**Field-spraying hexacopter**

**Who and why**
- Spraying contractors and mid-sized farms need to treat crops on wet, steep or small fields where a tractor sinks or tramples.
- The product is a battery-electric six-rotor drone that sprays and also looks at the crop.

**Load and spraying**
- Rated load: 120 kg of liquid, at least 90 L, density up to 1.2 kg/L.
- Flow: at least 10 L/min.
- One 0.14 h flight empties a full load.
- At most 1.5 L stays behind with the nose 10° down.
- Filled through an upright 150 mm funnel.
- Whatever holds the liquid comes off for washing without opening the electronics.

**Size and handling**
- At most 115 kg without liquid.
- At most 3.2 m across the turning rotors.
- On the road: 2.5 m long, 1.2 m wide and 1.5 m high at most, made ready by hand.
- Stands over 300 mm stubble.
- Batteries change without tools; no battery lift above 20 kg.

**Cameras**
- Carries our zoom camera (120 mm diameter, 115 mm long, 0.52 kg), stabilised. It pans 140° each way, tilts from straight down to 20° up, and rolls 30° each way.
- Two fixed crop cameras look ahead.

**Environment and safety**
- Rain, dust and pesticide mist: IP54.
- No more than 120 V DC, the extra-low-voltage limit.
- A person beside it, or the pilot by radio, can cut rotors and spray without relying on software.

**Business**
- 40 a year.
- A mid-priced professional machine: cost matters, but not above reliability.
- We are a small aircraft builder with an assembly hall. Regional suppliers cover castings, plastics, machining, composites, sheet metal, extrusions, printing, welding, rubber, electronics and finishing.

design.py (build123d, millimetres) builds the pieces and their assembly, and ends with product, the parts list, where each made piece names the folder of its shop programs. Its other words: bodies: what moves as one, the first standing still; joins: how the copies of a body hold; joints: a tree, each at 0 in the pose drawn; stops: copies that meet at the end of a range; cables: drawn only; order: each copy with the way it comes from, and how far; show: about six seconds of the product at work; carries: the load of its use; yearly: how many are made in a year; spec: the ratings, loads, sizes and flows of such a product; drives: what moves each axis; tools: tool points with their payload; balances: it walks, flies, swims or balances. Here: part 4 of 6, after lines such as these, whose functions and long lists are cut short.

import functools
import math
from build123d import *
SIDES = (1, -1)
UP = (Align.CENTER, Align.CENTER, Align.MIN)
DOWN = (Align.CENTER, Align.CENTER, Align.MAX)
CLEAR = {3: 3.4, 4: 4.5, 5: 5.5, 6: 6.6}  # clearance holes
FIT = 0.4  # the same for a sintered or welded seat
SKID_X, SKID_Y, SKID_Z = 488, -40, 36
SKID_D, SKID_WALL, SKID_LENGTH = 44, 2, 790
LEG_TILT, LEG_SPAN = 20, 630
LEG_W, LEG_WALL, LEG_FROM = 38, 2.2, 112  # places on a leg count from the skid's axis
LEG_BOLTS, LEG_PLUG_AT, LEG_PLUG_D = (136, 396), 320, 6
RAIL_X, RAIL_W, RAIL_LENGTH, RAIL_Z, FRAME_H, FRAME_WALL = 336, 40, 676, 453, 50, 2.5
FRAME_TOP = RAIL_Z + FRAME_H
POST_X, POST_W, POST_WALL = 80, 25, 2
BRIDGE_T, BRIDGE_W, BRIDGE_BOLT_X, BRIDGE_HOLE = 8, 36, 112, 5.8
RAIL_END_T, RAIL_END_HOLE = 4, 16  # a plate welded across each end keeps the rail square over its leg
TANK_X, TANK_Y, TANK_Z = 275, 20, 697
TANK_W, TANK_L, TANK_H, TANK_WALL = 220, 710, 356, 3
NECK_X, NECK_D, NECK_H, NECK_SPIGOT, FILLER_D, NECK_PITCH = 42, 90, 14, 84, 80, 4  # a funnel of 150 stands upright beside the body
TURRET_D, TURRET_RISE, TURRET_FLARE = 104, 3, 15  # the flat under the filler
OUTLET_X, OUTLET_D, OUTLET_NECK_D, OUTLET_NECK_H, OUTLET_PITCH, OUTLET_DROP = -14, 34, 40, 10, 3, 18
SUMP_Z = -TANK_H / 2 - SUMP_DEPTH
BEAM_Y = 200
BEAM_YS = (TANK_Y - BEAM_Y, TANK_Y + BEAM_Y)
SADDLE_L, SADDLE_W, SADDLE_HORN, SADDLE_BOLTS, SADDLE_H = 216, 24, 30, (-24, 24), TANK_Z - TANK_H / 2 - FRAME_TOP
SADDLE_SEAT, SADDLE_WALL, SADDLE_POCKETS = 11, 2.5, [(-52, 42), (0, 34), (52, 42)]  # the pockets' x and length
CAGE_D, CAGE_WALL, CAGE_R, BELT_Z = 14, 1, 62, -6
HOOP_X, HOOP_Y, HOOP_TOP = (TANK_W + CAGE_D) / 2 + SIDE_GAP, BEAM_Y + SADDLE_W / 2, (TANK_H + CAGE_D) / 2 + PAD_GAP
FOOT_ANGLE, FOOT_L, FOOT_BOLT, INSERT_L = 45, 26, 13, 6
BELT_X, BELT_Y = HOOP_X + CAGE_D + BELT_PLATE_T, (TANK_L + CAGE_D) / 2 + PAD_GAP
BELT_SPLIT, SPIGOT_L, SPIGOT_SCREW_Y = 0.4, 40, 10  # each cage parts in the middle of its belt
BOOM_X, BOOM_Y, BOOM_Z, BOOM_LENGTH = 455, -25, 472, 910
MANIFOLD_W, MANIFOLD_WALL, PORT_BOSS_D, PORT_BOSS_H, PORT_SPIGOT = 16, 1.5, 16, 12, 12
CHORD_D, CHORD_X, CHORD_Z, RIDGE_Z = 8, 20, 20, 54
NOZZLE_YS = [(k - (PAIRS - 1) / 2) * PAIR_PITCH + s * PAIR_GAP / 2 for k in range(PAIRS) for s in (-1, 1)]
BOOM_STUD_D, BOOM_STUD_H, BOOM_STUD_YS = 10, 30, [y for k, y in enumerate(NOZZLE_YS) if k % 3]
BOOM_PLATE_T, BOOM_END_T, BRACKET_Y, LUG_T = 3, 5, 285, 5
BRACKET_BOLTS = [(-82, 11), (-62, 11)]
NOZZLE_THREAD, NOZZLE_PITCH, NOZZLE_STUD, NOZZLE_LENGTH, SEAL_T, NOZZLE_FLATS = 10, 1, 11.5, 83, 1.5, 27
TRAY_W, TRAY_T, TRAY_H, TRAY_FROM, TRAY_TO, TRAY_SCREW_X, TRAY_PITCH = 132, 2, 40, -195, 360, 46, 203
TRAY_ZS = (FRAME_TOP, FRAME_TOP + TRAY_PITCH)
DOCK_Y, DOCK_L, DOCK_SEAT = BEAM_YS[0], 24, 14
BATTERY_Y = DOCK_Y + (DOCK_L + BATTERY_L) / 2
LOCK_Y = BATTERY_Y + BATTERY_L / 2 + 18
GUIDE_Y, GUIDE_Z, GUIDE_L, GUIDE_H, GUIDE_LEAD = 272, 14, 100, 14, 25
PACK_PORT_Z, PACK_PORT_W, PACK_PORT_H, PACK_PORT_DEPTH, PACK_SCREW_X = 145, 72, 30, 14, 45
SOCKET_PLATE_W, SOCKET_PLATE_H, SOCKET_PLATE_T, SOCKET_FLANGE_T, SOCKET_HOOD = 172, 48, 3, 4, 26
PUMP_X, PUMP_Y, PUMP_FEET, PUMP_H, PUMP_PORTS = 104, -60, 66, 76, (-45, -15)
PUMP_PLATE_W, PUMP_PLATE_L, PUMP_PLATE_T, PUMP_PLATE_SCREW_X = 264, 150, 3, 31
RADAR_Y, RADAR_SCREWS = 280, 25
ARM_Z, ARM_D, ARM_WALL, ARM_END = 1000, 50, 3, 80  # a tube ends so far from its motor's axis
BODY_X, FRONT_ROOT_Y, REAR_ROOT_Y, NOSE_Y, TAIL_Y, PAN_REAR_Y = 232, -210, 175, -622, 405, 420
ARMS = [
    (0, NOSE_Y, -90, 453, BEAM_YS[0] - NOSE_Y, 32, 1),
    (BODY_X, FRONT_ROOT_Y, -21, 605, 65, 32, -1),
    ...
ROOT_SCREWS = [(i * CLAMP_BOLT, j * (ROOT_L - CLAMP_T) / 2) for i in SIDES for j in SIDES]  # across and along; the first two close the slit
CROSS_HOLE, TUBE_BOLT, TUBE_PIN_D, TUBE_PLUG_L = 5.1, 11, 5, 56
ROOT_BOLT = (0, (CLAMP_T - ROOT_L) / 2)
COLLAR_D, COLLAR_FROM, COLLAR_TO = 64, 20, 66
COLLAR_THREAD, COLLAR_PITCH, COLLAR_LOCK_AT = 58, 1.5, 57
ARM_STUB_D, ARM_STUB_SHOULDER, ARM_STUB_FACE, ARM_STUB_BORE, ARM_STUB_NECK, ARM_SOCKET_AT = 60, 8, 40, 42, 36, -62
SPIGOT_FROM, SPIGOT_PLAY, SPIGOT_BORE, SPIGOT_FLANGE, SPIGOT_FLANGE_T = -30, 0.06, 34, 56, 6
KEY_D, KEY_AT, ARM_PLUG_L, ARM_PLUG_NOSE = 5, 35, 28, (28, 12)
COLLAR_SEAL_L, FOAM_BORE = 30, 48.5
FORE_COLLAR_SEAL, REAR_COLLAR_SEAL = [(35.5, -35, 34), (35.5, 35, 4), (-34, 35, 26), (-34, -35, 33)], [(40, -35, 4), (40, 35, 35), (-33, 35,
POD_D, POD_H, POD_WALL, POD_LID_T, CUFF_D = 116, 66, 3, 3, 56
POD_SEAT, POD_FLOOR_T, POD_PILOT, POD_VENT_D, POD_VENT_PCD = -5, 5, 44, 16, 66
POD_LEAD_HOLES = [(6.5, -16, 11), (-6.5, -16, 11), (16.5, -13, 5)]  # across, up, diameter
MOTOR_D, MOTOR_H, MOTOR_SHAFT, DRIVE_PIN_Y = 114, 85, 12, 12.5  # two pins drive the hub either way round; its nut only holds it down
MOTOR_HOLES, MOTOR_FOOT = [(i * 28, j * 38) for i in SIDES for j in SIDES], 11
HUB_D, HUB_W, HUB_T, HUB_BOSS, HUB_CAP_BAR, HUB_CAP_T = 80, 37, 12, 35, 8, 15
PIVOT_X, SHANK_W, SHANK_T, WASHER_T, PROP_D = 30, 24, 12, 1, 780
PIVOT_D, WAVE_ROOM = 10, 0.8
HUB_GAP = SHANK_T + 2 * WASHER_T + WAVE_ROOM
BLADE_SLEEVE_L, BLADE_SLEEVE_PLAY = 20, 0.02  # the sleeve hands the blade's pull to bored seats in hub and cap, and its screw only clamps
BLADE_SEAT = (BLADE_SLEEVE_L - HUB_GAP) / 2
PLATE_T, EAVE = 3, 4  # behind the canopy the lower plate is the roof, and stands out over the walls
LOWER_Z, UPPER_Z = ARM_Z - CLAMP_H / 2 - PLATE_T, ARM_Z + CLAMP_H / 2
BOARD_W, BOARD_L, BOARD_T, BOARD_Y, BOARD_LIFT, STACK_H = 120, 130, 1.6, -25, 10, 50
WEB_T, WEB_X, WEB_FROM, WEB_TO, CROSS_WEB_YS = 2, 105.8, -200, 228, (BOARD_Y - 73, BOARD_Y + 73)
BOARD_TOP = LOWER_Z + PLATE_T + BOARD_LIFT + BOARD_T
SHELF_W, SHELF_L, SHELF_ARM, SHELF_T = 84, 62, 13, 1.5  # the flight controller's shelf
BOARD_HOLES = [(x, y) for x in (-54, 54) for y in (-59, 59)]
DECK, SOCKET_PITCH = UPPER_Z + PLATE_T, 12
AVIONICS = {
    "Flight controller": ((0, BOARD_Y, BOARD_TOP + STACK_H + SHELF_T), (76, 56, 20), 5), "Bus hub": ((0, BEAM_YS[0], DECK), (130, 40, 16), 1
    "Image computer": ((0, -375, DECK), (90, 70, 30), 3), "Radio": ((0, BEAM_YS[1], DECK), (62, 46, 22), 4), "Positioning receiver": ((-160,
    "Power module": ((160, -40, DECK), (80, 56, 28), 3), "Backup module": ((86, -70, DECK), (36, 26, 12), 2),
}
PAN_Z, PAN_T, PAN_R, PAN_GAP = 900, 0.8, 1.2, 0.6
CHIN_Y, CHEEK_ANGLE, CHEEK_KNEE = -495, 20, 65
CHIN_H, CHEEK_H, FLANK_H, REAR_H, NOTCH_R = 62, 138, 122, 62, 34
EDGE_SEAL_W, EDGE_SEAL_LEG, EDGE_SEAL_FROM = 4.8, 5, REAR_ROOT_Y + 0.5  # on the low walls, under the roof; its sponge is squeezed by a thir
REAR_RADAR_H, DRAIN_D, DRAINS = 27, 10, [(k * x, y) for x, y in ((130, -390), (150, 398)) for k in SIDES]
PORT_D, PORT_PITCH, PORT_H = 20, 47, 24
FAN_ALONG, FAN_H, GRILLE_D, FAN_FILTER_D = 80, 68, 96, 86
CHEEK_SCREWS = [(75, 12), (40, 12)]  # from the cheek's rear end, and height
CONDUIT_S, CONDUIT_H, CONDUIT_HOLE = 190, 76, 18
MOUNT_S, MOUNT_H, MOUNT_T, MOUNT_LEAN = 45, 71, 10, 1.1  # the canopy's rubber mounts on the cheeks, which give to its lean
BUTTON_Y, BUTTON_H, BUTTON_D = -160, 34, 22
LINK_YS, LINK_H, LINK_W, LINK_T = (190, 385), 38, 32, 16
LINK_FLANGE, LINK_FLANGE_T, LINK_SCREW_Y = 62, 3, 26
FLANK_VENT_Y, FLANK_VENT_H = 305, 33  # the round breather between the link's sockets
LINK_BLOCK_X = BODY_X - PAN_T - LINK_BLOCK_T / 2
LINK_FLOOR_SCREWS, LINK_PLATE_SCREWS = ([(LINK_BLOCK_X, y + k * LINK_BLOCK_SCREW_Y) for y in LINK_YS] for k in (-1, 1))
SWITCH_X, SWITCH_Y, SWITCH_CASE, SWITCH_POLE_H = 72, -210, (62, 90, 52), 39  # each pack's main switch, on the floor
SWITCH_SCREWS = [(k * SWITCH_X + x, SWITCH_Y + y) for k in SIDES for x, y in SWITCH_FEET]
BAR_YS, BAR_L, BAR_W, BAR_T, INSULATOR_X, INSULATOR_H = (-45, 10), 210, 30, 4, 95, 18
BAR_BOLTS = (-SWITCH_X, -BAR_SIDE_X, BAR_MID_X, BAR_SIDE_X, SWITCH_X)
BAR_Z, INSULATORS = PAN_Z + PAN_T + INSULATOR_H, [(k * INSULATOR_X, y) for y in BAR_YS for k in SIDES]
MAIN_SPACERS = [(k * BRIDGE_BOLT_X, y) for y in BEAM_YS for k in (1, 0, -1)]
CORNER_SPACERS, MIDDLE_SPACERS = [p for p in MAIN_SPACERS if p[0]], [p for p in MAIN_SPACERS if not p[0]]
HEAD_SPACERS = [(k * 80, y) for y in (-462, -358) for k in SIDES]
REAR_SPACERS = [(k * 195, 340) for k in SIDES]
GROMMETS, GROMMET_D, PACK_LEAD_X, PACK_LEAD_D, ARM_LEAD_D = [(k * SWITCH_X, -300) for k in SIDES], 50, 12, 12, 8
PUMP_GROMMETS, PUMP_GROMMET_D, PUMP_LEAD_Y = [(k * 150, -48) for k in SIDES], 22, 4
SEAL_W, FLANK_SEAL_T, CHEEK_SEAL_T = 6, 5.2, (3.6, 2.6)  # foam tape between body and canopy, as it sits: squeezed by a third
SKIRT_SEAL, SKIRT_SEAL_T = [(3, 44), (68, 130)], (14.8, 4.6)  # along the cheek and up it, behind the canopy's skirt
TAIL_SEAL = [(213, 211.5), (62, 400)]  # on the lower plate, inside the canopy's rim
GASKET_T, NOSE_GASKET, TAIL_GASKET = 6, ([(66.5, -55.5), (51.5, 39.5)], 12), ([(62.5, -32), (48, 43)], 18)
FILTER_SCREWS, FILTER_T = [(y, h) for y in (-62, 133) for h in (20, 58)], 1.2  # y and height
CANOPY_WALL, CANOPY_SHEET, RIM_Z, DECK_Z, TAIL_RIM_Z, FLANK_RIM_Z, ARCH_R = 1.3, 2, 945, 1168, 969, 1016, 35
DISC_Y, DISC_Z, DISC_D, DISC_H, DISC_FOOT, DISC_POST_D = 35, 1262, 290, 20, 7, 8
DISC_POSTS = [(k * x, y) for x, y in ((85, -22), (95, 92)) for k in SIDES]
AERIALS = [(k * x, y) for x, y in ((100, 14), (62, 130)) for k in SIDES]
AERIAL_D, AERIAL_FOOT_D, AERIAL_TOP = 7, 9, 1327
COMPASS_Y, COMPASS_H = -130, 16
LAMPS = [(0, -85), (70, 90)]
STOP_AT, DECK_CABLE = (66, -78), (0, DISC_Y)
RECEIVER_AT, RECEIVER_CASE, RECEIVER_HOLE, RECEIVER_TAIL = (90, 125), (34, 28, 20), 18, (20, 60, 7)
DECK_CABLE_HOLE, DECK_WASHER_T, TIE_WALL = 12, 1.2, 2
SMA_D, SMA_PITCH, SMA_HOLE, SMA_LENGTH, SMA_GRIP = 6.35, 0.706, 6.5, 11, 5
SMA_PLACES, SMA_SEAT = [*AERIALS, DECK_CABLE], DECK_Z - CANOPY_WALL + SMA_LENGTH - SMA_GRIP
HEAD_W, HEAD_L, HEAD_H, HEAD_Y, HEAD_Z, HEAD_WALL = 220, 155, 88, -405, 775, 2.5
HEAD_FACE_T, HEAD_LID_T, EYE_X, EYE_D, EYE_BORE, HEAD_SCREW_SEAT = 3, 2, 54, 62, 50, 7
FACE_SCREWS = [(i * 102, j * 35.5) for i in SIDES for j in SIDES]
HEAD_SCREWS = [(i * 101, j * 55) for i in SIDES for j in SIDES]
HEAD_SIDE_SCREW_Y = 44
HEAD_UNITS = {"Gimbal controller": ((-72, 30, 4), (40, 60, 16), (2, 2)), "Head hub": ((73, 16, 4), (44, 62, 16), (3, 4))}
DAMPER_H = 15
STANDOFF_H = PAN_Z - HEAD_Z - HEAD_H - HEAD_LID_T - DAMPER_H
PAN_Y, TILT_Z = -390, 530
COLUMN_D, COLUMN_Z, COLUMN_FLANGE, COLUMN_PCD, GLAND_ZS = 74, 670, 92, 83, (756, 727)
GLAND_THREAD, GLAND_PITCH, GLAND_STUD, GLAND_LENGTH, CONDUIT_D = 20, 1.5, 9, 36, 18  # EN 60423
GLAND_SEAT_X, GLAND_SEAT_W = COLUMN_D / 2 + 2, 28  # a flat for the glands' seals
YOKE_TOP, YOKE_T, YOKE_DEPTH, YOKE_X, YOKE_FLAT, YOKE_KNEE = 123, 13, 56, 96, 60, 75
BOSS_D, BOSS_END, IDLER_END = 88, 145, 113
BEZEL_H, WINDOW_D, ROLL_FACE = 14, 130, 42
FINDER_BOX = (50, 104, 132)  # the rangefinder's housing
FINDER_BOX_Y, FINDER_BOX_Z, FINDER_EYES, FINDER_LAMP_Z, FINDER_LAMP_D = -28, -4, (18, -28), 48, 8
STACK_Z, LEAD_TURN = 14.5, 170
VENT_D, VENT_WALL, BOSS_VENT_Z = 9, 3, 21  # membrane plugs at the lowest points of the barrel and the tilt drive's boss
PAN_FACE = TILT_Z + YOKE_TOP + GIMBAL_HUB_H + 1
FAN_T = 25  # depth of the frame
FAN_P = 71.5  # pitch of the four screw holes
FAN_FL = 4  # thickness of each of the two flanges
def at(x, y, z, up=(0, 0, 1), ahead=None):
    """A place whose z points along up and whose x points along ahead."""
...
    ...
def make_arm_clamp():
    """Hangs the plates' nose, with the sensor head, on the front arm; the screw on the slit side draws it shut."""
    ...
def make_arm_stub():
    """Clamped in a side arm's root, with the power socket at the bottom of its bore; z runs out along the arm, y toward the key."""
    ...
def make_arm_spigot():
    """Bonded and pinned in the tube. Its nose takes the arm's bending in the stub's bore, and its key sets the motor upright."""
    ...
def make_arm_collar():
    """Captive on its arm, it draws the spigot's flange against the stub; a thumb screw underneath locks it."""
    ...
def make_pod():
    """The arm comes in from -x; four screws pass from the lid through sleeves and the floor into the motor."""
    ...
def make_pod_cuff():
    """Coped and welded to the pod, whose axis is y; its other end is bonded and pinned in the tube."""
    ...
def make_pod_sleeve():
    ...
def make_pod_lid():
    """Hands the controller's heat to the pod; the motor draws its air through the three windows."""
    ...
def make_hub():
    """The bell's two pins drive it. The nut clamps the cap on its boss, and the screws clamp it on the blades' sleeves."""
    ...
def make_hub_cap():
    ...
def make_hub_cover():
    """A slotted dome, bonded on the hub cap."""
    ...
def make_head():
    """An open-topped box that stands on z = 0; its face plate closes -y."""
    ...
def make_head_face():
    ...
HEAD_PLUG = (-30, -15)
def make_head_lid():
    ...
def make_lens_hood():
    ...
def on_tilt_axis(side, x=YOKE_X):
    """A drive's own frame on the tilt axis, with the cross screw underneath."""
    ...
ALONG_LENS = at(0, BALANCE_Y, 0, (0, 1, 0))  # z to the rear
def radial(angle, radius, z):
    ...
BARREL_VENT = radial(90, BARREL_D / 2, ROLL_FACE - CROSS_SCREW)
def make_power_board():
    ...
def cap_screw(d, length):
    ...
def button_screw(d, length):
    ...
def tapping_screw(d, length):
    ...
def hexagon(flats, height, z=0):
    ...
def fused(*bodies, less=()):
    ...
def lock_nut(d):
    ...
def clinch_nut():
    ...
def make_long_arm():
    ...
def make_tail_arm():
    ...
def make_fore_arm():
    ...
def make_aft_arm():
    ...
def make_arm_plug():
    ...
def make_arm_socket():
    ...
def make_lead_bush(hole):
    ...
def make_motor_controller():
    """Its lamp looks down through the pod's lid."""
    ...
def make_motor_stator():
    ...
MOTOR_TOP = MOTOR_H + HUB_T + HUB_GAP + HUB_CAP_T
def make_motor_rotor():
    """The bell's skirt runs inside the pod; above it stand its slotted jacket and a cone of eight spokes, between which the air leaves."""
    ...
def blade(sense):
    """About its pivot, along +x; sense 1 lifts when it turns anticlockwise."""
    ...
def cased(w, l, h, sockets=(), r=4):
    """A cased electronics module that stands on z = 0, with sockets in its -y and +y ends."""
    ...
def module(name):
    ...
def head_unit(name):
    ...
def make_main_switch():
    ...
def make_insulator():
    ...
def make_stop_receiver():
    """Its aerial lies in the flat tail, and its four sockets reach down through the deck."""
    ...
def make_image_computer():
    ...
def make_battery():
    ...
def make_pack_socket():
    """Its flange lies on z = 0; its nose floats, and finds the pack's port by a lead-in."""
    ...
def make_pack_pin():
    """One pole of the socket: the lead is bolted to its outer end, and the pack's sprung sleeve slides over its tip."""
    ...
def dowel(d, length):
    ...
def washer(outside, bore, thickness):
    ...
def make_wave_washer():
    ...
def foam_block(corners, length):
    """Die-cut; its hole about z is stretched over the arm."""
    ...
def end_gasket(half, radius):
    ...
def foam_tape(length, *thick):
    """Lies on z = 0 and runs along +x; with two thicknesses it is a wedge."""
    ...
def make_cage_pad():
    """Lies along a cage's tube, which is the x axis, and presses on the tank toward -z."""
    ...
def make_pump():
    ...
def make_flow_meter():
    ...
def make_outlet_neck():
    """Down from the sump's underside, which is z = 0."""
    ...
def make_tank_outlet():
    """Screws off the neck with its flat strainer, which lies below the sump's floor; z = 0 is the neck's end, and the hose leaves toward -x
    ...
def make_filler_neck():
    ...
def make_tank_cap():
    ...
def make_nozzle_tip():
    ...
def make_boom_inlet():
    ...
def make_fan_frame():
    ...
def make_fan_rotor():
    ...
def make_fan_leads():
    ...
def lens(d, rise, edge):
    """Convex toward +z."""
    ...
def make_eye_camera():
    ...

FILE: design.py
def make_gland():
    """The conduit enters its nut as far as the shoulder."""
    bore = turned([(14, -GLAND_STUD), (14, GLAND_LENGTH - 16), (CONDUIT_D + FIT, GLAND_LENGTH - 16), (CONDUIT_D + FIT, GLAND_LENGTH)])
    return fused(Pos(0, 0, -GLAND_STUD) * rod(GLAND_THREAD, GLAND_STUD), hexagon(24, 5), turned([(21, 5), (21, 15)]), hexagon(24, 11, 15), turned([(23, 26), (23, GLAND_LENGTH - 2), (21, GLAND_LENGTH)]), less=[bore])


def rubber_buffer(height):
    return fused(rod(15, height), rod(4, height + 10), less=[rod(4, 5)])


def standoff(thread, flats, length, stud):
    if stud:
        return fused(hexagon(flats, length), rod(thread, length + stud), less=[rod(thread, 12)])
    return fused(hexagon(flats, length), less=[rod(thread, length)])


def snap_shank(d, deep, panel):
    """Down from z = 0, with a barb that catches behind the panel."""
    return turned([(d, -deep), (d, -panel - 3), (d + 1, -panel - 0.1), (d, -panel - 0.1), (d, 0)])


def panel_unit(face, high, body, deep, panel=None):
    """A round unit that sits in a panel's hole, with its face on z = 0."""
    return fused(turned([(face, 0), (face, high - 2), (face - 4, high)]), snap_shank(body, deep, panel) if panel else Pos(0, 0, -deep) * rod(body, deep))


def make_lamp():
    return fused(snap_shank(16, 14, CANOPY_WALL + 0.5), rod(32, 12), Pos(0, 0, 12) * lens(28, 9, 5))


def make_compass():
    with BuildPart() as compass:
        add(cased(96, 136, COMPASS_H, r=16))
        with Locations((0, LAMPS[0][1] - COMPASS_Y)):
            Cylinder(8.1, COMPASS_H, align=UP, mode=Mode.SUBTRACT)
            Cylinder(10, COMPASS_H - CANOPY_WALL - 0.5, align=UP, mode=Mode.SUBTRACT)
    return compass.part


def make_aerial():
    """Comes down through the disc, which steadies its collar, and screws onto its socket."""
    top, disc = AERIAL_TOP - SMA_SEAT, DISC_Z - SMA_SEAT
    return fused(turned([(AERIAL_FOOT_D, 0), (AERIAL_FOOT_D, 14), (AERIAL_D, 16), (AERIAL_D, disc - 2), (AERIAL_FOOT_D, disc), (AERIAL_FOOT_D, disc + DISC_H), (AERIAL_D, disc + DISC_H + 2),
                         (AERIAL_D, top - 9), (22, top - 5), (25, top - 3), (20, top)]), less=[rod(SMA_D, SMA_GRIP)])


def make_antenna_socket():
    """Its sealed flange lies under the deck, which begins at z = 0."""
    return fused(Pos(0, 0, -10) * rod(4, 8), hexagon(11, 2, -2), rod(SMA_D, SMA_LENGTH))


def make_antenna_plug():
    return fused(hexagon(8, 8), rod(5, 16), less=[rod(SMA_D, SMA_GRIP)])

def make_edge_seal():
    """Grips the top of the three low walls."""
    def along_walls(width):
        x, y = BODY_X - PAN_T / 2, PAN_REAR_Y - PAN_T / 2
        edges = [[(k * (x + j * width / 2), end) for k, end in ((1, EDGE_SEAL_FROM), (1, y + j * width / 2), (-1, y + j * width / 2), (-1, EDGE_SEAL_FROM))] for j in SIDES]
        return outline(edges[0] + edges[1][::-1], plane=Plane.XY.offset(PAN_Z + REAR_H - EDGE_SEAL_LEG))
    with BuildPart() as seal:
        extrude(along_walls(EDGE_SEAL_W), LOWER_Z - PAN_Z - REAR_H + EDGE_SEAL_LEG)
        extrude(along_walls(PAN_T), EDGE_SEAL_LEG, mode=Mode.SUBTRACT)
    return seal.part


def make_floor_drain():
    """Its shank is slotted down to the floor; the valve in its head opens outward only."""
    return fused(panel_unit(18, 5, DRAIN_D, 5, PAN_T), less=[Pos(0, 0, -5) * rod(5, 7), Box(2 * DRAIN_D, 3, 6, align=DOWN, mode=Mode.PRIVATE)])


def make_link_plug():
    with BuildPart() as plug:
        add(cased(LINK_W + 12, LINK_T + 12, 22))
        with BuildSketch():
            RectangleRounded(LINK_W, LINK_T, 1)
        extrude(amount=-14)
        with BuildSketch():
            RectangleRounded(LINK_FLANGE, LINK_T + 4, 4)
            with GridLocations(2 * LINK_SCREW_Y, 0, 2, 1):
                Circle(CLEAR[3] / 2, mode=Mode.SUBTRACT)
        extrude(amount=LINK_FLANGE_T)
    return plug.part


def grommet(hole, bore, panel):
    lip, high = (hole + 6, 3) if hole > 25 else (hole + 3, 2)
    return turned([(lip - 2, -high), (lip, 0), (hole, 0), (hole, panel), (lip, panel), (lip - 2, panel + high)], [(bore, -high), (bore, panel + high)])


def membrane_grommet(hole, leads):
    """Closed but for a tight hole for each lead: (x, y, diameter)."""
    return fused(grommet(hole, hole - 8, PAN_T), Pos(0, 0, -0.6) * rod(hole - 6, 2), less=[Pos(x, y, -4) * rod(d, 8) for x, y, d in leads])


def make_grommet():
    return membrane_grommet(GROMMET_D, [(k * PACK_LEAD_X, 0, PACK_LEAD_D) for k in SIDES])


def make_pump_grommet():
    return membrane_grommet(PUMP_GROMMET_D, [(0, -PUMP_LEAD_Y, 4), (0, PUMP_LEAD_Y, 3)])


def make_louvre_filter():
    with BuildPart() as mesh:
        extrude(outline([(-69, 12), (138, 12), (138, 103), (-69, 103)], 4, Plane.YZ), FILTER_T / 2, both=True)
        add([at(-5, y, h, (1, 0, 0)) * rod(CLEAR[4], 10) for y, h in FILTER_SCREWS], mode=Mode.SUBTRACT)
    return mesh.part


def make_radar():
    with BuildPart() as radar:
        add(cased(80, 56, 18, r=8))
        with GridLocations(2 * RADAR_SCREWS, 0, 2, 1):
            Cylinder(4 / 2, 9, align=UP, mode=Mode.SUBTRACT)
    return radar.part


# ---------------------------------------------------------------- places

FLIP = Rot(180, 0, 0)
HALVES = (turn(0), turn(180))
LEGS = [Pos(0, SKID_Y) * half * Pos(SKID_X, j * LEG_SPAN / 2, SKID_Z) * Rot(0, -LEG_TILT, 0) for half in HALVES for j in SIDES]
SKIDS = [Pos(0, SKID_Y) * half * Pos(SKID_X, 0, SKID_Z) * Rot(0, -LEG_TILT, 0) for half in HALVES]
SKID_ENDS = [at(k * SKID_X, SKID_Y + j * SKID_LENGTH / 2, SKID_Z, (0, j, 0)) for k in SIDES for j in SIDES]
RAIL_ENDS = [at(k * RAIL_X, SKID_Y + j * RAIL_LENGTH / 2, RAIL_Z + FRAME_H / 2, (0, j, 0)) for k in SIDES for j in SIDES]
TANKS = [Pos(0, TANK_Y) * half * Pos(TANK_X, 0, TANK_Z) for half in HALVES]
CAGES = [tank * half for tank in TANKS for half in HALVES]  # y runs toward the end that each half comes off
HOOPS = [cage * Pos(0, HOOP_Y) for cage in CAGES]
BELTS = [cage * Pos(0, 0, BELT_Z) for cage in CAGES]
HOOP_FEET = [hoop * foot for hoop in HOOPS for foot in FEET]
PADS = [place for hoop, belt in zip(HOOPS, BELTS) for place in (hoop * Pos(0, 0, HOOP_TOP), belt * at(0, BELT_Y, 0, (0, 1, 0)))]
SADDLES = [cage * Pos(0, BEAM_Y, FRAME_TOP - TANK_Z) for cage in CAGES]
FILLERS = [tank * Pos(NECK_X, 0, TANK_H / 2 + TURRET_RISE) for tank in TANKS]
OUTLETS = [tank * Pos(OUTLET_X, 0, SUMP_Z - OUTLET_NECK_H) for tank in TANKS]
BOOMS = [Pos(0, BOOM_Y) * half * Pos(BOOM_X, 0, BOOM_Z) for half in HALVES]
ACROSS_BOOM = lambda y: at(0, y, 0, (0, -1, 0))  # a plate's x runs outward, its y up
BRACKETS = [(boom, j) for boom in BOOMS for j in SIDES]
NOZZLES = [boom * Pos(0, y, -MANIFOLD_W / 2 - PORT_BOSS_H - SEAL_T) for boom in BOOMS for y in NOZZLE_YS]
INLETS = [boom * manifold_ports()[-1] * Pos(0, 0, PORT_BOSS_H + SEAL_T) for boom in BOOMS]
BOOM_PLUGS = [boom * half * ACROSS_BOOM(-BOOM_LENGTH / 2 - BOOM_END_T) for boom in BOOMS for half in HALVES]
PUMPS = [Pos(k * PUMP_X, PUMP_Y, FRAME_TOP) for k in SIDES]
TRAYS = [Pos(0, 0, z + TRAY_T) for z in TRAY_ZS]  # on their floors
PACK_SOCKETS = [tray * at(0, BEAM_YS[0] - POST_W / 2 - SOCKET_PLATE_T, PACK_PORT_Z, (0, -1, 0)) for tray in TRAYS]
ARM_PLACES = [arm_place(arm) for arm in ARMS]
SIDE_ARMS = (1, 2, 4, 5)
PODS = [place * Pos(arm[3], 0) for place, arm in zip(ARM_PLACES, ARMS)]
TUBE_ENDS = [pod * at(-ARM_END, 0, 0, (-1, 0, 0)) for pod in PODS]
CUFFS = [pod * at(0, 0, 0, (-1, 0, 0)) for pod in PODS]
LEAD_BUSHES = [at(-math.sqrt(((POD_D - POD_WALL) / 2) ** 2 - y ** 2), y, z, (1, 0, 0)) for y, z, _ in POD_LEAD_HOLES]
COUPLINGS = [ARM_PLACES[k] * at(0, 0, 0, (1, 0, 0)) for k in SIDE_ARMS]  # z out along the arm, y up
# A fore and an aft arm differ in length and in their rotors' sense: the keys of the aft ones lie underneath, so that neither goes upright into the other's stub
KEY_TURNS = (0, 180, 180, 0)
KEYED = [coupling * turn(over) for coupling, over in zip(COUPLINGS, KEY_TURNS)]
COLLAR_SEALS = [coupling * Pos(0, 0, ARM_STUB_SHOULDER - COLLAR_SEAL_L / 2) * Rot(0, over, 0) for coupling, over in zip(COUPLINGS, (180, 0) * 2)]
GASKETS = [place * at(0.5 - GASKET_T / 2, 0, 0, (1, 0, 0)) for place in ARM_PLACES[::3]]
MOTORS = [pod * Pos(0, 0, POD_SEAT) for pod in PODS]
ROTORS = [motor * turn(arm[5] - arm[2]) for motor, arm in zip(MOTORS, ARMS)]
PIVOTS = [rotor * half * Pos(PIVOT_X, 0, MOTOR_H + HUB_T + WASHER_T + SHANK_T / 2) for rotor in ROTORS for half in HALVES]
HEAD = Pos(0, HEAD_Y, HEAD_Z)
HEAD_FACE = HEAD * at(0, HEAD_FACE_T - HEAD_L / 2, HEAD_H / 2, (0, -1, 0))
EYES = [HEAD_FACE * Pos(k * EYE_X, 0, HEAD_FACE_T) for k in SIDES]
GIMBAL = Pos(0, PAN_Y, TILT_Z)
LENS_AXIS = GIMBAL * ALONG_LENS
DRIVES = [Pos(0, PAN_Y, PAN_FACE), GIMBAL * on_tilt_axis(1), LENS_AXIS * Pos(0, 0, ROLL_FACE)]  # pan, tilt, roll
STACKS = [drive * Pos(0, 0, STACK_Z) * turn(LEAD_TURN) for drive in DRIVES]
IDLER_SIDE = GIMBAL * on_tilt_axis(-1)
FINDER = IDLER_SIDE * Pos(0, 0, IDLER_END - YOKE_X)
GLANDS = [at(k * GLAND_SEAT_X, PAN_Y, z, (k, 0, 0)) for k in SIDES for z in GLAND_ZS]


def on_wall(fold, s, h):
    """A place on the outside of one of the lower body's walls."""
    a, b = (Vector(*p) for p in pan_folds()[fold])
    along = (b - a).normalized()
    out = along.cross(Vector(0, 0, 1))
    return Location(Plane((a if s >= 0 else b) + along * s + out * (PAN_R + PAN_T) + Vector(0, 0, PAN_Z + h), x_dir=along, z_dir=out))


FANS = [on_wall(1, -FAN_ALONG, FAN_H), on_wall(5, FAN_ALONG, FAN_H)]
MOUNTS = [on_wall(1, MOUNT_S, MOUNT_H), on_wall(5, -MOUNT_S, MOUNT_H)]
LINKS = [at(BODY_X, y, PAN_Z + LINK_H, (1, 0, 0)) for y in LINK_YS]
REAR_RADAR = at(0, PAN_REAR_Y, PAN_Z + REAR_RADAR_H, (0, 1, 0))
FAN_CORNERS = [(i * FAN_P / 2, j * FAN_P / 2) for i in SIDES for j in SIDES]
CROSS_WEBS = [at(0, y + WEB_T / 2, ARM_Z, (0, -1, 0)) for y in CROSS_WEB_YS]
CHEEK_STUDS = [on_wall(fold, k * s, h) for fold, k in ((1, -1), (5, 1)) for s, h in CHEEK_SCREWS]
SWITCHES = [Pos(k * SWITCH_X, SWITCH_Y, PAN_Z + PAN_T) for k in SIDES]
BARS = [Pos(0, y, BAR_Z) * half for y, half in zip(BAR_YS, HALVES)]
VENTS = [LENS_AXIS * BARREL_VENT, DRIVES[1] * radial(90, BOSS_D / 2, BOSS_VENT_Z)]
FLANK_SEAL_L, CHEEK_SEAL_L = math.dist(*pan_folds()[2]) - PAN_REAR_Y + REAR_ROOT_Y - 2 * NOTCH_R + 6, math.dist(*pan_folds()[1]) - CHEEK_KNEE - NOTCH_R
slope_of = lambda a, b: math.degrees(math.atan2(b[1] - a[1], b[0] - a[0]))
mirrored = lambda line: [(-x, y) for x, y in line]
FLANK_SEALS = [on_wall(fold, k * (NOTCH_R - 2), FLANK_H - SEAL_W / 2) * half for fold, k, half in zip((2, 4), SIDES, HALVES)]
CHEEK_SEALS = [on_wall(fold, k * CHEEK_KNEE, CHEEK_H - SEAL_W / 2) * half for fold, k, half in zip((1, 5), SIDES, HALVES)]
SKIRT_SEALS = [on_wall(fold, *line[0]) * turn(slope_of(*line)) for fold, line in ((1, SKIRT_SEAL), (5, mirrored(SKIRT_SEAL)))]
TAIL_SEALS = [Pos(*line[0], LOWER_Z + PLATE_T) * turn(slope_of(*line)) for line in (TAIL_SEAL, mirrored(TAIL_SEAL))]
FINDER_FRONT = lambda z, out=0: FINDER * at(FINDER_BOX_Y - FINDER_BOX[1] / 2 - out, -z, FINDER_BOX[0] / 2, (-1, 0, 0))
on_deck = lambda name: Pos(*AVIONICS[name][0])
in_head = lambda name: HEAD * Pos(*HEAD_UNITS[name][0])


def at_each(places, piece):
    return [place * piece for place in places]


def within(places, spots):
    return [place * (spot if isinstance(spot, Location) else Pos(*spot)) for place in places for spot in spots]


def level(points, z, flip=False):
    return [Pos(x, y, z) * (FLIP if flip else Location()) for x, y in points]


if __name__ == "__main__":
    screw4, nut4, tapping, short_tapping = button_screw(4, 12), lock_nut(4), tapping_screw(2.9, 13), tapping_screw(2.9, 9.5)
    assembly = Compound(children=[
        *at_each([at(k * RAIL_X, SKID_Y - RAIL_LENGTH / 2, RAIL_Z + FRAME_H / 2, (0, 1, 0)) for k in SIDES], make_rail()),  # Rail
        *at_each([Pos(0, y, RAIL_Z + FRAME_H / 2) for y in BEAM_YS], make_beam()),  # Beam
        *at_each([Pos(k * POST_X, y, FRAME_TOP) for y in BEAM_YS for k in SIDES], make_post()),  # Post
        *at_each([Pos(0, y, PAN_Z - BRIDGE_T) for y in BEAM_YS], make_bridge()),  # Bridge
        *at_each([Pos(0, y, TRAY_ZS[1] - POST_W / 2) for y in BEAM_YS], make_rung()),  # Rung
        *at_each(within(PACK_SOCKETS, [(0, 0, -SOCKET_PLATE_T)]), make_socket_plate()),  # Socket plate
        *at_each(RAIL_ENDS, make_rail_end()),  # Rail end
        *at_each(within(RAIL_ENDS, [(0, 0, RAIL_END_T)]), make_rail_cap()),  # Rail cap
        *at_each(LEGS, make_leg_stub()),  # Leg stub
        *at_each(within(LEGS, [at(0, 0, LEG_BOLTS[1], (1, 0, 0))]), make_crush_tube()),  # Crush tube
        *at_each(LEGS, make_leg()),  # Leg
        *at_each(LEGS, make_leg_bush()),  # Leg bush
        *at_each(LEGS, make_strut()),  # Strut
        *at_each(SKIDS, make_skid()),  # Skid
        *at_each(SKID_ENDS, make_skid_cap()),  # Skid cap
        *at_each(within(LEGS, [at(LEG_W / 2, 0, s, (1, 0, 0)) for s in LEG_BOLTS]), button_screw(6, 50)),  # Leg bolt
        *at_each(within(LEGS, [at(-LEG_W / 2, 0, s, (-1, 0, 0)) for s in LEG_BOLTS]), lock_nut(6)),  # Leg nut
        *at_each(within(LEGS, [at(k * LEG_W / 2, 0, LEG_PLUG_AT, (k, 0, 0)) for k in SIDES]), panel_unit(10, 2.5, LEG_PLUG_D, 6, LEG_WALL)),  # Leg plug
        *at_each(TANKS, make_tank()),  # Tank
        *at_each(FILLERS, make_filler_neck()),  # Filler neck
        *at_each(within(FILLERS, [(0, 0, NECK_H)]), make_tank_cap()),  # Tank cap
        *at_each(within(OUTLETS, [(0, 0, OUTLET_NECK_H)]), make_outlet_neck()),  # Outlet neck
        *at_each(OUTLETS, make_tank_outlet()),  # Tank outlet
        *at_each(HOOPS, make_hoop()),  # Hoop
        *at_each(BELTS, make_belt()),  # Belt
        *at_each(within(HOOPS, [at(k * (HOOP_X + CAGE_D / 2), 0, BELT_Z, (k, 0, 0)) for k in SIDES]), make_belt_plate()),  # Belt plate
        *at_each(within(BELTS, [(BELT_X, 0, 0)]), make_belt_spigot()),  # Belt spigot
        *at_each(within(BELTS, [Pos(-BELT_X, SPIGOT_SCREW_Y, -CAGE_D / 2) * FLIP]), short_tapping),  # Belt screw
        *at_each(PADS, make_cage_pad()),  # Cage pad
        *at_each(HOOP_FEET, make_foot_plug()),  # Foot plug
        *at_each(within(HOOP_FEET, [ACROSS_FOOT * Pos(0, 0, CAGE_D / 2)]), button_screw(4, 20)),  # Foot bolt
        *at_each(within(HOOP_FEET, [ACROSS_FOOT * Pos(0, 0, -CAGE_D / 2)]), round_tube(5, 0.5, -INSERT_L, 0)),  # Saddle insert
        *at_each(SADDLES, make_saddle()),  # Saddle
        *at_each(within(SADDLES, [(x, 0, SADDLE_SEAT) for x in SADDLE_BOLTS]), button_screw(4, 20)),  # Saddle bolt
        *at_each(within(SADDLES, [Pos(x, 0, -FRAME_WALL) * FLIP for x in SADDLE_BOLTS]), nut4),  # Saddle nut
        *at_each(BOOMS, make_manifold()),  # Manifold
        *at_each(within(BOOMS, manifold_ports()), make_port_boss()),  # Port boss
        *at_each(within(BOOMS, [(0, y, MANIFOLD_W / 2) for y in BOOM_STUD_YS]), make_boom_stud()),  # Boom stud
        *at_each(within(BOOMS, [at(x, 0, z, (0, 1, 0)) for x, z in ((CHORD_X, CHORD_Z), (-CHORD_X, CHORD_Z), (0, RIDGE_Z))]), make_chord()),  # Chord
        *at_each(within(BOOMS, [half * at(CHORD_X, 0, CHORD_Z, (RIDGE_Z - CHORD_Z, 0, CHORD_X)) for half in HALVES]), make_lacing()),  # Lacing
        *at_each(within(BOOMS, [half * ACROSS_BOOM(-BOOM_LENGTH / 2) for half in HALVES]), make_boom_end()),  # Boom end
        *at_each(BOOM_PLUGS, washer(10, 5.3, 1)),  # Drain seal
        *at_each(within(BOOM_PLUGS, [(0, 0, 1)]), button_screw(5, 6)),  # Drain screw
        *at_each([boom * ACROSS_BOOM(j * BRACKET_Y + BOOM_PLATE_T / 2) for boom, j in BRACKETS], make_boom_bracket()),  # Boom bracket
        *at_each([boom * ACROSS_BOOM(j * (BRACKET_Y - (BOOM_PLATE_T + LUG_T) / 2) + LUG_T / 2) for boom, j in BRACKETS], make_boom_lug()),  # Boom lug
        *at_each([boom * at(x, j * (BRACKET_Y + BOOM_PLATE_T / 2), z, (0, j, 0)) for boom, j in BRACKETS for x, z in BRACKET_BOLTS], button_screw(5, 8)),  # Boom screw
        *at_each(NOZZLES + within(INLETS, [FLIP]), washer(14, NOZZLE_THREAD + 0.2, SEAL_T)),  # Nozzle seal
        *at_each(NOZZLES, make_nozzle()),  # Nozzle
        *at_each(within(NOZZLES, [(0, 0, -NOZZLE_LENGTH)]), make_nozzle_tip()),  # Nozzle tip
        *at_each(INLETS, make_boom_inlet()),  # Boom inlet
        *at_each(within(TRAYS, [(0, 0, -TRAY_T)]), make_tray()),  # Tray
        *at_each(within(TRAYS, TRAY_SCREWS[2:]), screw4),  # Tray screw
        *at_each([nut for z, wall in zip(TRAY_ZS, (FRAME_WALL, POST_WALL)) for nut in level(TRAY_SCREWS, z - wall, True)], nut4),  # Tray nut
        *at_each(within(TRAYS, [(0, DOCK_Y)]), make_battery_dock()),  # Battery dock
        *at_each(within(TRAYS, level(TRAY_SCREWS[:2], DOCK_SEAT)), button_screw(4, 25)),  # Dock screw
        *at_each(within(TRAYS, [at(k * (TRAY_W / 2 - TRAY_T), GUIDE_Y, GUIDE_Z, (-k, 0, 0)) for k in SIDES]), make_battery_guide()),  # Battery guide
        *at_each(PACK_SOCKETS, make_pack_socket()),  # Pack socket
        *at_each(within(PACK_SOCKETS, [(k * PACK_LEAD_X, 0) for k in SIDES]), make_pack_pin()),  # Pack pin
        *at_each(within(PACK_SOCKETS, [(k * PACK_SCREW_X, 0, SOCKET_FLANGE_T) for k in SIDES]), button_screw(4, 16)),  # Socket screw
        *at_each(within(PACK_SOCKETS, [Pos(k * PACK_SCREW_X, 0, -SOCKET_PLATE_T) * FLIP for k in SIDES]), nut4),  # Socket nut
        *at_each(within(TRAYS, [(0, BATTERY_Y)]), make_battery()),  # Battery
        *at_each(within(TRAYS, [Pos(0, LOCK_Y, -TRAY_T) * FLIP]), clinch_nut()),  # Lock nut
        *at_each(within(TRAYS, [(0, LOCK_Y, 10)]), turned([(5, -16), (6, -15.5), (6, 0), (12, 0), (12, 10), (24, 10), (24, 15)])),  # Battery lock
        Pos(0, 0, FRAME_TOP - PUMP_PLATE_T) * make_pump_plate(),  # Pump plate-1
        *at_each(level(PUMP_PLATE_SCREWS, FRAME_TOP + TRAY_T), screw4),  # Pump plate screw
        *at_each(PUMPS, make_pump()),  # Pump
        *at_each(within(PUMPS, [(0, PUMP_PORTS[0], PUMP_H)]), make_flow_meter()),  # Flow meter
        *at_each(level(PUMP_SCREWS, FRAME_TOP + 4), button_screw(4, 16)),  # Pump screw
        *at_each(level(PUMP_SCREWS + PUMP_PLATE_SCREWS, FRAME_TOP - PUMP_PLATE_T, True), nut4),  # Pump nut
        *at_each([Pos(0, RADAR_Y, FRAME_TOP) * FLIP, REAR_RADAR], make_radar()),  # Radar
        *at_each(level([(k * RADAR_SCREWS, RADAR_Y) for k in SIDES], FRAME_TOP + TRAY_T) + within([REAR_RADAR], [Pos(k * RADAR_SCREWS, 0, -PAN_T) * FLIP for k in SIDES]), button_screw(4, 8)),  # Radar screw
        Pos(0, 0, LOWER_Z) * make_lower_plate(),  # Lower plate-1
        Pos(0, 0, UPPER_Z) * make_upper_plate(),  # Upper plate-1
        *at_each([at(k * WEB_X - WEB_T / 2, 0, ARM_Z, (1, 0, 0)) for k in SIDES], make_side_web()),  # Side web
        *at_each(CROSS_WEBS, make_cross_web()),  # Cross web
        *at_each([root_place(arm) for arm in ARMS], make_arm_root()),  # Arm root
        *at_each(level(root_screws(), LOWER_Z, True) + level(root_screws(ROOT_SCREWS[2:]), DECK), button_screw(5, 16)),  # Root screw
        *at_each(level(root_screws(ROOT_SCREWS[:2]), DECK), cap_screw(5, 50)),  # Pinch screw
        *at_each(level(root_screws([ROOT_BOLT]), DECK), cap_screw(5, 80)),  # Root bolt
        *at_each(level(root_screws([ROOT_BOLT]), LOWER_Z, True), lock_nut(5)),  # Root nut
        HANGER * make_arm_clamp(),  # Arm clamp-1
        *at_each(level(clamp_bolts(), DECK), cap_screw(4, 80)),  # Clamp screw
        *at_each(level(clamp_bolts(), LOWER_Z, True), nut4),  # Clamp nut
        *at_each(level(MAIN_SPACERS, PAN_Z + PAN_T), make_main_spacer()),  # Main spacer
        *at_each(level(MIDDLE_SPACERS, LOWER_Z + PLATE_T), button_screw(5, 12)),  # Main screw
        *at_each(level(CORNER_SPACERS, DECK), cap_screw(5, 80)),  # Corner screw
        *at_each(level(MAIN_SPACERS, PAN_Z - BRIDGE_T, True), cap_screw(5, 20)),  # Bridge screw
        *at_each(level(HEAD_SPACERS + REAR_SPACERS, PAN_Z + PAN_T), make_spacer()),  # Spacer
        *at_each(level(HEAD_SPACERS + REAR_SPACERS, LOWER_Z + PLATE_T), screw4),  # Spacer screw
        *at_each(level(REAR_SPACERS, PAN_Z, True), screw4),  # Floor screw
        Pos(0, BOARD_Y, BOARD_TOP - BOARD_T) * make_power_board(),  # Power board-1
        *at_each(within([Pos(0, BOARD_Y)], level(BOARD_HOLES, LOWER_Z + PLATE_T)), standoff(3, 5.5, BOARD_LIFT, 0)),  # Board standoff
        *at_each(within([Pos(0, BOARD_Y)], level(BOARD_HOLES, BOARD_TOP + STACK_H, True)), standoff(3, 5.5, STACK_H, 6)),  # Shelf standoff
        Pos(0, BOARD_Y, BOARD_TOP + STACK_H) * make_shelf(),  # Shelf-1
        *at_each(within([Pos(0, BOARD_Y)], level(BOARD_HOLES, LOWER_Z, True) + level(BOARD_HOLES, BOARD_TOP + STACK_H + SHELF_T)), button_screw(3, 8)),  # Board screw
        on_deck("Flight controller") * module("Flight controller"),  # Flight controller-1
        on_deck("Bus hub") * module("Bus hub"),  # Bus hub-1
        on_deck("Image computer") * make_image_computer(),  # Image computer-1
        on_deck("Radio") * module("Radio"),  # Radio-1
        on_deck("Positioning receiver") * module("Positioning receiver"),  # Positioning receiver-1
        on_deck("Power module") * module("Power module"),  # Power module-1
        on_deck("Backup module") * module("Backup module"),  # Backup module-1
        TUBE_ENDS[0] * make_long_arm(),  # Long arm-1
        TUBE_ENDS[3] * make_tail_arm(),  # Tail arm-1
        *at_each([TUBE_ENDS[1], TUBE_ENDS[5]], make_fore_arm()),  # Fore arm
        *at_each([TUBE_ENDS[2], TUBE_ENDS[4]], make_aft_arm()),  # Aft arm
        *at_each(KEYED, make_arm_stub()),  # Arm stub
        *at_each(within(KEYED, [(0, 0, ARM_SOCKET_AT)]), make_arm_socket()),  # Arm socket
        *at_each(COLLAR_SEALS[::3], foam_block(FORE_COLLAR_SEAL, COLLAR_SEAL_L)),  # Collar seal
        *at_each(COLLAR_SEALS[1:3], foam_block(REAR_COLLAR_SEAL, COLLAR_SEAL_L)),  # Rear collar seal
        *at_each(KEYED, make_arm_spigot()),  # Arm spigot
        *at_each(within(KEYED, [(0, 0, SPIGOT_FROM)]), make_arm_plug()),  # Arm plug
        *at_each(within(KEYED, [at(0, SPIGOT_BORE / 2, KEY_AT, (0, 1, 0))]), dowel(KEY_D, 10)),  # Arm key
        *at_each(COUPLINGS, make_arm_collar()),  # Arm collar
        *at_each(within(COUPLINGS, [at(0, -ARM_D / 2, COLLAR_LOCK_AT, (0, -1, 0))]), turned([(4, 0), (5, 0.5), (5, 8), (14, 8), (14, 11), (12, 12)])),  # Collar lock
        *at_each(within(CUFFS, [at(0, -ARM_D / 2, ARM_END + TUBE_PLUG_L / 2, (0, 1, 0))]) + within(COUPLINGS, [at(0, -ARM_D / 2, COLLAR_TO + TUBE_PLUG_L / 2, (0, 1, 0))]), dowel(TUBE_PIN_D, ARM_D)),  # Tube pin
        ARM_PLACES[0] * make_nose(),  # Nose-1
        ARM_PLACES[3] * make_tail(),  # Tail-1
        GASKETS[0] * end_gasket(*NOSE_GASKET),  # Nose gasket-1

        GASKETS[1] * end_gasket(*TAIL_GASKET),  # Tail gasket-1
        *at_each(PODS, make_pod()),  # Pod
        *at_each(within(PODS, MOTOR_HOLES), make_pod_sleeve()),  # Pod sleeve
        *at_each(within(PODS, LEAD_BUSHES[:2]), make_lead_bush(POD_LEAD_HOLES[0][2])),  # Lead bush
        *at_each(within(PODS, LEAD_BUSHES[2:]), make_lead_bush(POD_LEAD_HOLES[2][2])),  # Signal bush
        *at_each(CUFFS, make_pod_cuff()),  # Pod cuff
        *at_each(within(PODS, [(0, 0, -POD_H / 2 - POD_LID_T)]), make_pod_lid()),  # Pod lid
        *at_each(within(PODS, [(0, 0, -POD_H / 2)]), make_motor_controller()),  # Motor controller
        *at_each(within(PODS, level(MOTOR_HOLES, -POD_H / 2 - POD_LID_T, True)), cap_screw(5, 40)),  # Motor screw
        *at_each(MOTORS, make_motor_stator()),  # Motor stator
        *at_each(ROTORS, make_motor_rotor()),  # Motor rotor
        *at_each(within(ROTORS, [(0, 0, MOTOR_H)]), make_hub()),  # Hub
        *at_each(within(ROTORS, [(0, 0, MOTOR_TOP - HUB_CAP_T)]), make_hub_cap()),  # Hub cap
        *at_each(within(ROTORS, [(0, 0, MOTOR_TOP - HUB_CAP_T)]), make_hub_cover()),  # Hub cover
        *at_each(within(ROTORS, [(0, 0, MOTOR_TOP)]), lock_nut(MOTOR_SHAFT)),  # Hub nut
        *at_each([pivot for k, pivot in enumerate(PIVOTS) if ARMS[k // 2][6] > 0], blade(1)),  # Blade CCW
        *at_each([pivot for k, pivot in enumerate(PIVOTS) if ARMS[k // 2][6] < 0], blade(-1)),  # Blade CW
        *at_each(within(PIVOTS, [(0, 0, -SHANK_T / 2 - WASHER_T), (0, 0, SHANK_T / 2)]), washer(20, PIVOT_D + 0.2, WASHER_T)),  # Blade washer
        *at_each(within(PIVOTS, [(0, 0, SHANK_T / 2 + WASHER_T)]), make_wave_washer()),  # Wave washer
        *at_each(within(PIVOTS, [(0, 0, -SHANK_T / 2 - WASHER_T - BLADE_SEAT)]), washer(PIVOT_D - BLADE_SLEEVE_PLAY, 6.2, BLADE_SLEEVE_L)),  # Blade sleeve
        *at_each(within(PIVOTS, [(0, 0, HUB_GAP - SHANK_T / 2 - WASHER_T + HUB_CAP_BAR)]), cap_screw(6, 35)),  # Blade bolt
        Pos(0, 0, PAN_Z) * make_lower_body(),  # Lower body-1
        *at_each(level(GROMMETS, PAN_Z), make_grommet()),  # Grommet
        *at_each(level(PUMP_GROMMETS, PAN_Z), make_pump_grommet()),  # Pump grommet
        *at_each(level(DRAINS, PAN_Z, True), make_floor_drain()),  # Floor drain
        Location() * make_edge_seal(),  # Edge seal-1
        *at_each(FLANK_SEALS, foam_tape(FLANK_SEAL_L, FLANK_SEAL_T)),  # Flank seal
        *at_each(CHEEK_SEALS, foam_tape(CHEEK_SEAL_L, *CHEEK_SEAL_T)),  # Cheek seal
        *at_each(SKIRT_SEALS, foam_tape(math.dist(*SKIRT_SEAL), *SKIRT_SEAL_T)),  # Skirt seal
        *at_each(TAIL_SEALS, foam_tape(math.dist(*TAIL_SEAL), SEAL_W)),  # Tail seal
        *at_each(CHEEK_STUDS, button_screw(4, 8)),  # Cheek screw
        *at_each(within(CHEEK_STUDS, [Pos(0, 0, -PAN_T) * FLIP]), nut4),  # Cheek nut
        *at_each(SWITCHES, make_main_switch()),  # Main switch
        *at_each(level(INSULATORS, PAN_Z + PAN_T), make_insulator()),  # Insulator
        *at_each(level(INSULATORS, PAN_Z, True), button_screw(5, 6)),  # Insulator screw
        *at_each(BARS, make_bus_bar()),  # Bus bar
        *at_each(level(INSULATORS, BAR_Z + BAR_T), button_screw(5, 10)),  # Bar screw
        *at_each(within(BARS, [(x, 0, BAR_T) for x in BAR_BOLTS]), button_screw(6, 12)),  # Lug bolt
        *at_each(within(BARS, [Pos(x, 0) * FLIP for x in BAR_BOLTS]), clinch_nut()),  # Lug nut
        *at_each(level(SWITCH_SCREWS, PAN_Z, True), button_screw(4, 8)),  # Switch screw
        on_wall(5, CONDUIT_S, CONDUIT_H) * FLIP * grommet(CONDUIT_HOLE, CONDUIT_HOLE - 4, PAN_T),  # Conduit grommet-1
        *at_each(within(MOUNTS, [Pos(0, 0, MOUNT_T) * FLIP]), rubber_buffer(MOUNT_T)),  # Canopy mount
        *at_each(within(MOUNTS, [Pos(0, 0, -PAN_T) * FLIP]), nut4),  # Mount nut
        *at_each(within(MOUNTS, [(0, 0, MOUNT_T + CANOPY_WALL + MOUNT_LEAN)]), button_screw(4, 6)),  # Canopy screw
        *at_each([Pos(k * (BODY_X - PAN_T - FILTER_T / 2), 0, PAN_Z) for k in SIDES], make_louvre_filter()),  # Louvre filter
        *at_each([at(k * BODY_X, y, PAN_Z + h, (k, 0, 0)) for k in SIDES for y, h in FILTER_SCREWS], button_screw(4, 8)),  # Filter screw
        *at_each([at(k * (BODY_X - PAN_T - FILTER_T), y, PAN_Z + h, (-k, 0, 0)) for k in SIDES for y, h in FILTER_SCREWS], nut4),  # Filter nut
        *at_each(FANS, make_fan_grille()),  # Fan grille
        *at_each(FANS, rod(FAN_FILTER_D, FILTER_T)),  # Fan filter
        *at_each(within(FANS, [(0, 0, -PAN_T - FAN_T)]), make_fan_frame()),  # Fan frame
        *at_each(within(FANS, [(0, 0, -PAN_T - FAN_T)]), make_fan_rotor()),  # Fan rotor
        *at_each(within(FANS, [(0, 0, -PAN_T - FAN_T)]), make_fan_leads()),  # Fan leads
        *at_each(within(FANS, level(FAN_CORNERS, 2)), button_screw(4, 14)),  # Fan screw
        *at_each(within(FANS, level(FAN_CORNERS, -PAN_T - FAN_FL, True)), nut4),  # Fan nut
        *at_each([at(k * PORT_PITCH, CHIN_Y, PAN_Z + PORT_H, (0, -1, 0)) for k in (-1, 0, 1)], panel_unit(32, 14, PORT_D, 22, PAN_T)),  # Range sensor
        *at_each([at(k * BODY_X, BUTTON_Y, PAN_Z + BUTTON_H, (k, 0, 0)) for k in SIDES], panel_unit(32, 8, BUTTON_D, 30, PAN_T)),  # Arming button
        *at_each(LINKS, make_link_plug()),  # Link plug
        at(BODY_X, FLANK_VENT_Y, PAN_Z + FLANK_VENT_H, (1, 0, 0)) * panel_unit(36, 14, PORT_D, 6, PAN_T),  # Flank vent-1
        *at_each(level([(LINK_BLOCK_X, y) for y in LINK_YS], PAN_Z + PAN_T), make_link_block()),  # Link block
        *at_each(within(LINKS, [(k * LINK_SCREW_Y, 0, LINK_FLANGE_T) for k in SIDES]), tapping),  # Link screw
        *at_each(level(LINK_FLOOR_SCREWS, PAN_Z, True) + level(LINK_PLATE_SCREWS, LOWER_Z + PLATE_T), tapping),  # Block screw
        Location() * make_canopy(),  # Canopy-1
        Location() * make_brow_panel(),  # Brow panel-1
        Location() * make_nose_panel(),  # Nose panel left-1
        Location() * make_nose_panel_right(),  # Nose panel right-1
        Location() * make_side_vent(),  # Side vent left-1
        Location() * make_side_vent_right(),  # Side vent right-1
        *at_each(level(DISC_POSTS, DECK), make_pillar()),  # Pillar
        *at_each(level(DISC_POSTS + CORNER_SPACERS, LOWER_Z + PLATE_T), make_tie()),  # Tie
        *at_each(level(DISC_POSTS, LOWER_Z, True), cap_screw(5, 80)),  # Pillar screw
        *at_each(level(DISC_POSTS, DECK_Z) + level(DISC_POSTS, DECK_Z - CANOPY_WALL, True), washer(15, 5.3, DECK_WASHER_T)),  # Deck washer
        *at_each(level(SMA_PLACES, DECK_Z - CANOPY_WALL), make_antenna_socket()),  # Antenna socket
        *at_each(level(SMA_PLACES, DECK_Z), fused(hexagon(8, 2), less=[rod(SMA_D, 2)])),  # Antenna nut
        Pos(*DECK_CABLE, SMA_SEAT) * make_antenna_plug(),  # Antenna plug-1
        *at_each(level(DISC_POSTS, DECK_Z + DECK_WASHER_T), make_disc_post()),  # Disc post
        Pos(0, DISC_Y, DISC_Z) * make_disc_base(),  # Disc base-1
        Pos(0, DISC_Y, DISC_Z) * make_disc_lid(),  # Disc lid-1
        *at_each(level(DISC_POSTS, DISC_Z + DISC_SCREW_SEAT), button_screw(4, 20)),  # Disc screw
        Pos(0, DISC_Y, DISC_Z + 1.5) * cased(70, 70, 12),  # Patch antenna-1
        *at_each(level(AERIALS, SMA_SEAT), make_aerial()),  # Aerial
        Pos(0, COMPASS_Y, DECK_Z) * make_compass(),  # Compass-1
        Pos(*LAMPS[0], DECK_Z + COMPASS_H) * make_lamp(),  # Yellow lamp-1
        Pos(*LAMPS[1], DECK_Z) * make_lamp(),  # Orange lamp-1
        Pos(*STOP_AT, DECK_Z) * panel_unit(34, 9, 16, 28, CANOPY_WALL + 0.5),  # Stop button-1
        Pos(*RECEIVER_AT, DECK_Z) * make_stop_receiver(),  # Stop receiver-1
        *at_each(level(HEAD_SPACERS, PAN_Z - STANDOFF_H), standoff(4, 12, STANDOFF_H, 8)),  # Head standoff
        *at_each(level(HEAD_SPACERS, PAN_Z - STANDOFF_H - DAMPER_H), rubber_buffer(DAMPER_H)),  # Damper
        *at_each(level(HEAD_SPACERS, HEAD_Z + HEAD_H, True), button_screw(4, 6)),  # Damper screw
        HEAD * Pos(0, 0, HEAD_H) * make_head_lid(),  # Head lid-1
        HEAD * Pos(*HEAD_PLUG, HEAD_H + HEAD_LID_T) * fused(snap_shank(16, 10, HEAD_LID_T), cased(26, 24, 28)),  # Head plug-1
        HEAD * make_head(),  # Head-1
        *at_each(within([HEAD], level(HEAD_SCREWS, HEAD_SCREW_SEAT, True)), cap_screw(4, 90)),  # Head screw
        *at_each(within([HEAD], level(HEAD_SCREWS, HEAD_H + HEAD_LID_T)), nut4),  # Head nut
        *at_each(within([HEAD], [at(k * HEAD_W / 2, HEAD_SIDE_SCREW_Y, HEAD_H / 2, (k, 0, 0)) for k in SIDES]), short_tapping),  # Flap screw
        HEAD_FACE * make_head_face(),  # Head face-1
        *at_each(within([HEAD_FACE], level(FACE_SCREWS, HEAD_FACE_T)), tapping),  # Face screw
        *at_each(EYES, make_lens_hood()),  # Lens hood
        *at_each(EYES, make_eye_camera()),  # Eye camera
        *at_each(EYES, lens(EYE_BORE - 10, 5, 1)),  # Eye lens
        in_head("Gimbal controller") * head_unit("Gimbal controller"),  # Gimbal controller-1
        in_head("Head hub") * head_unit("Head hub"),  # Head hub-1
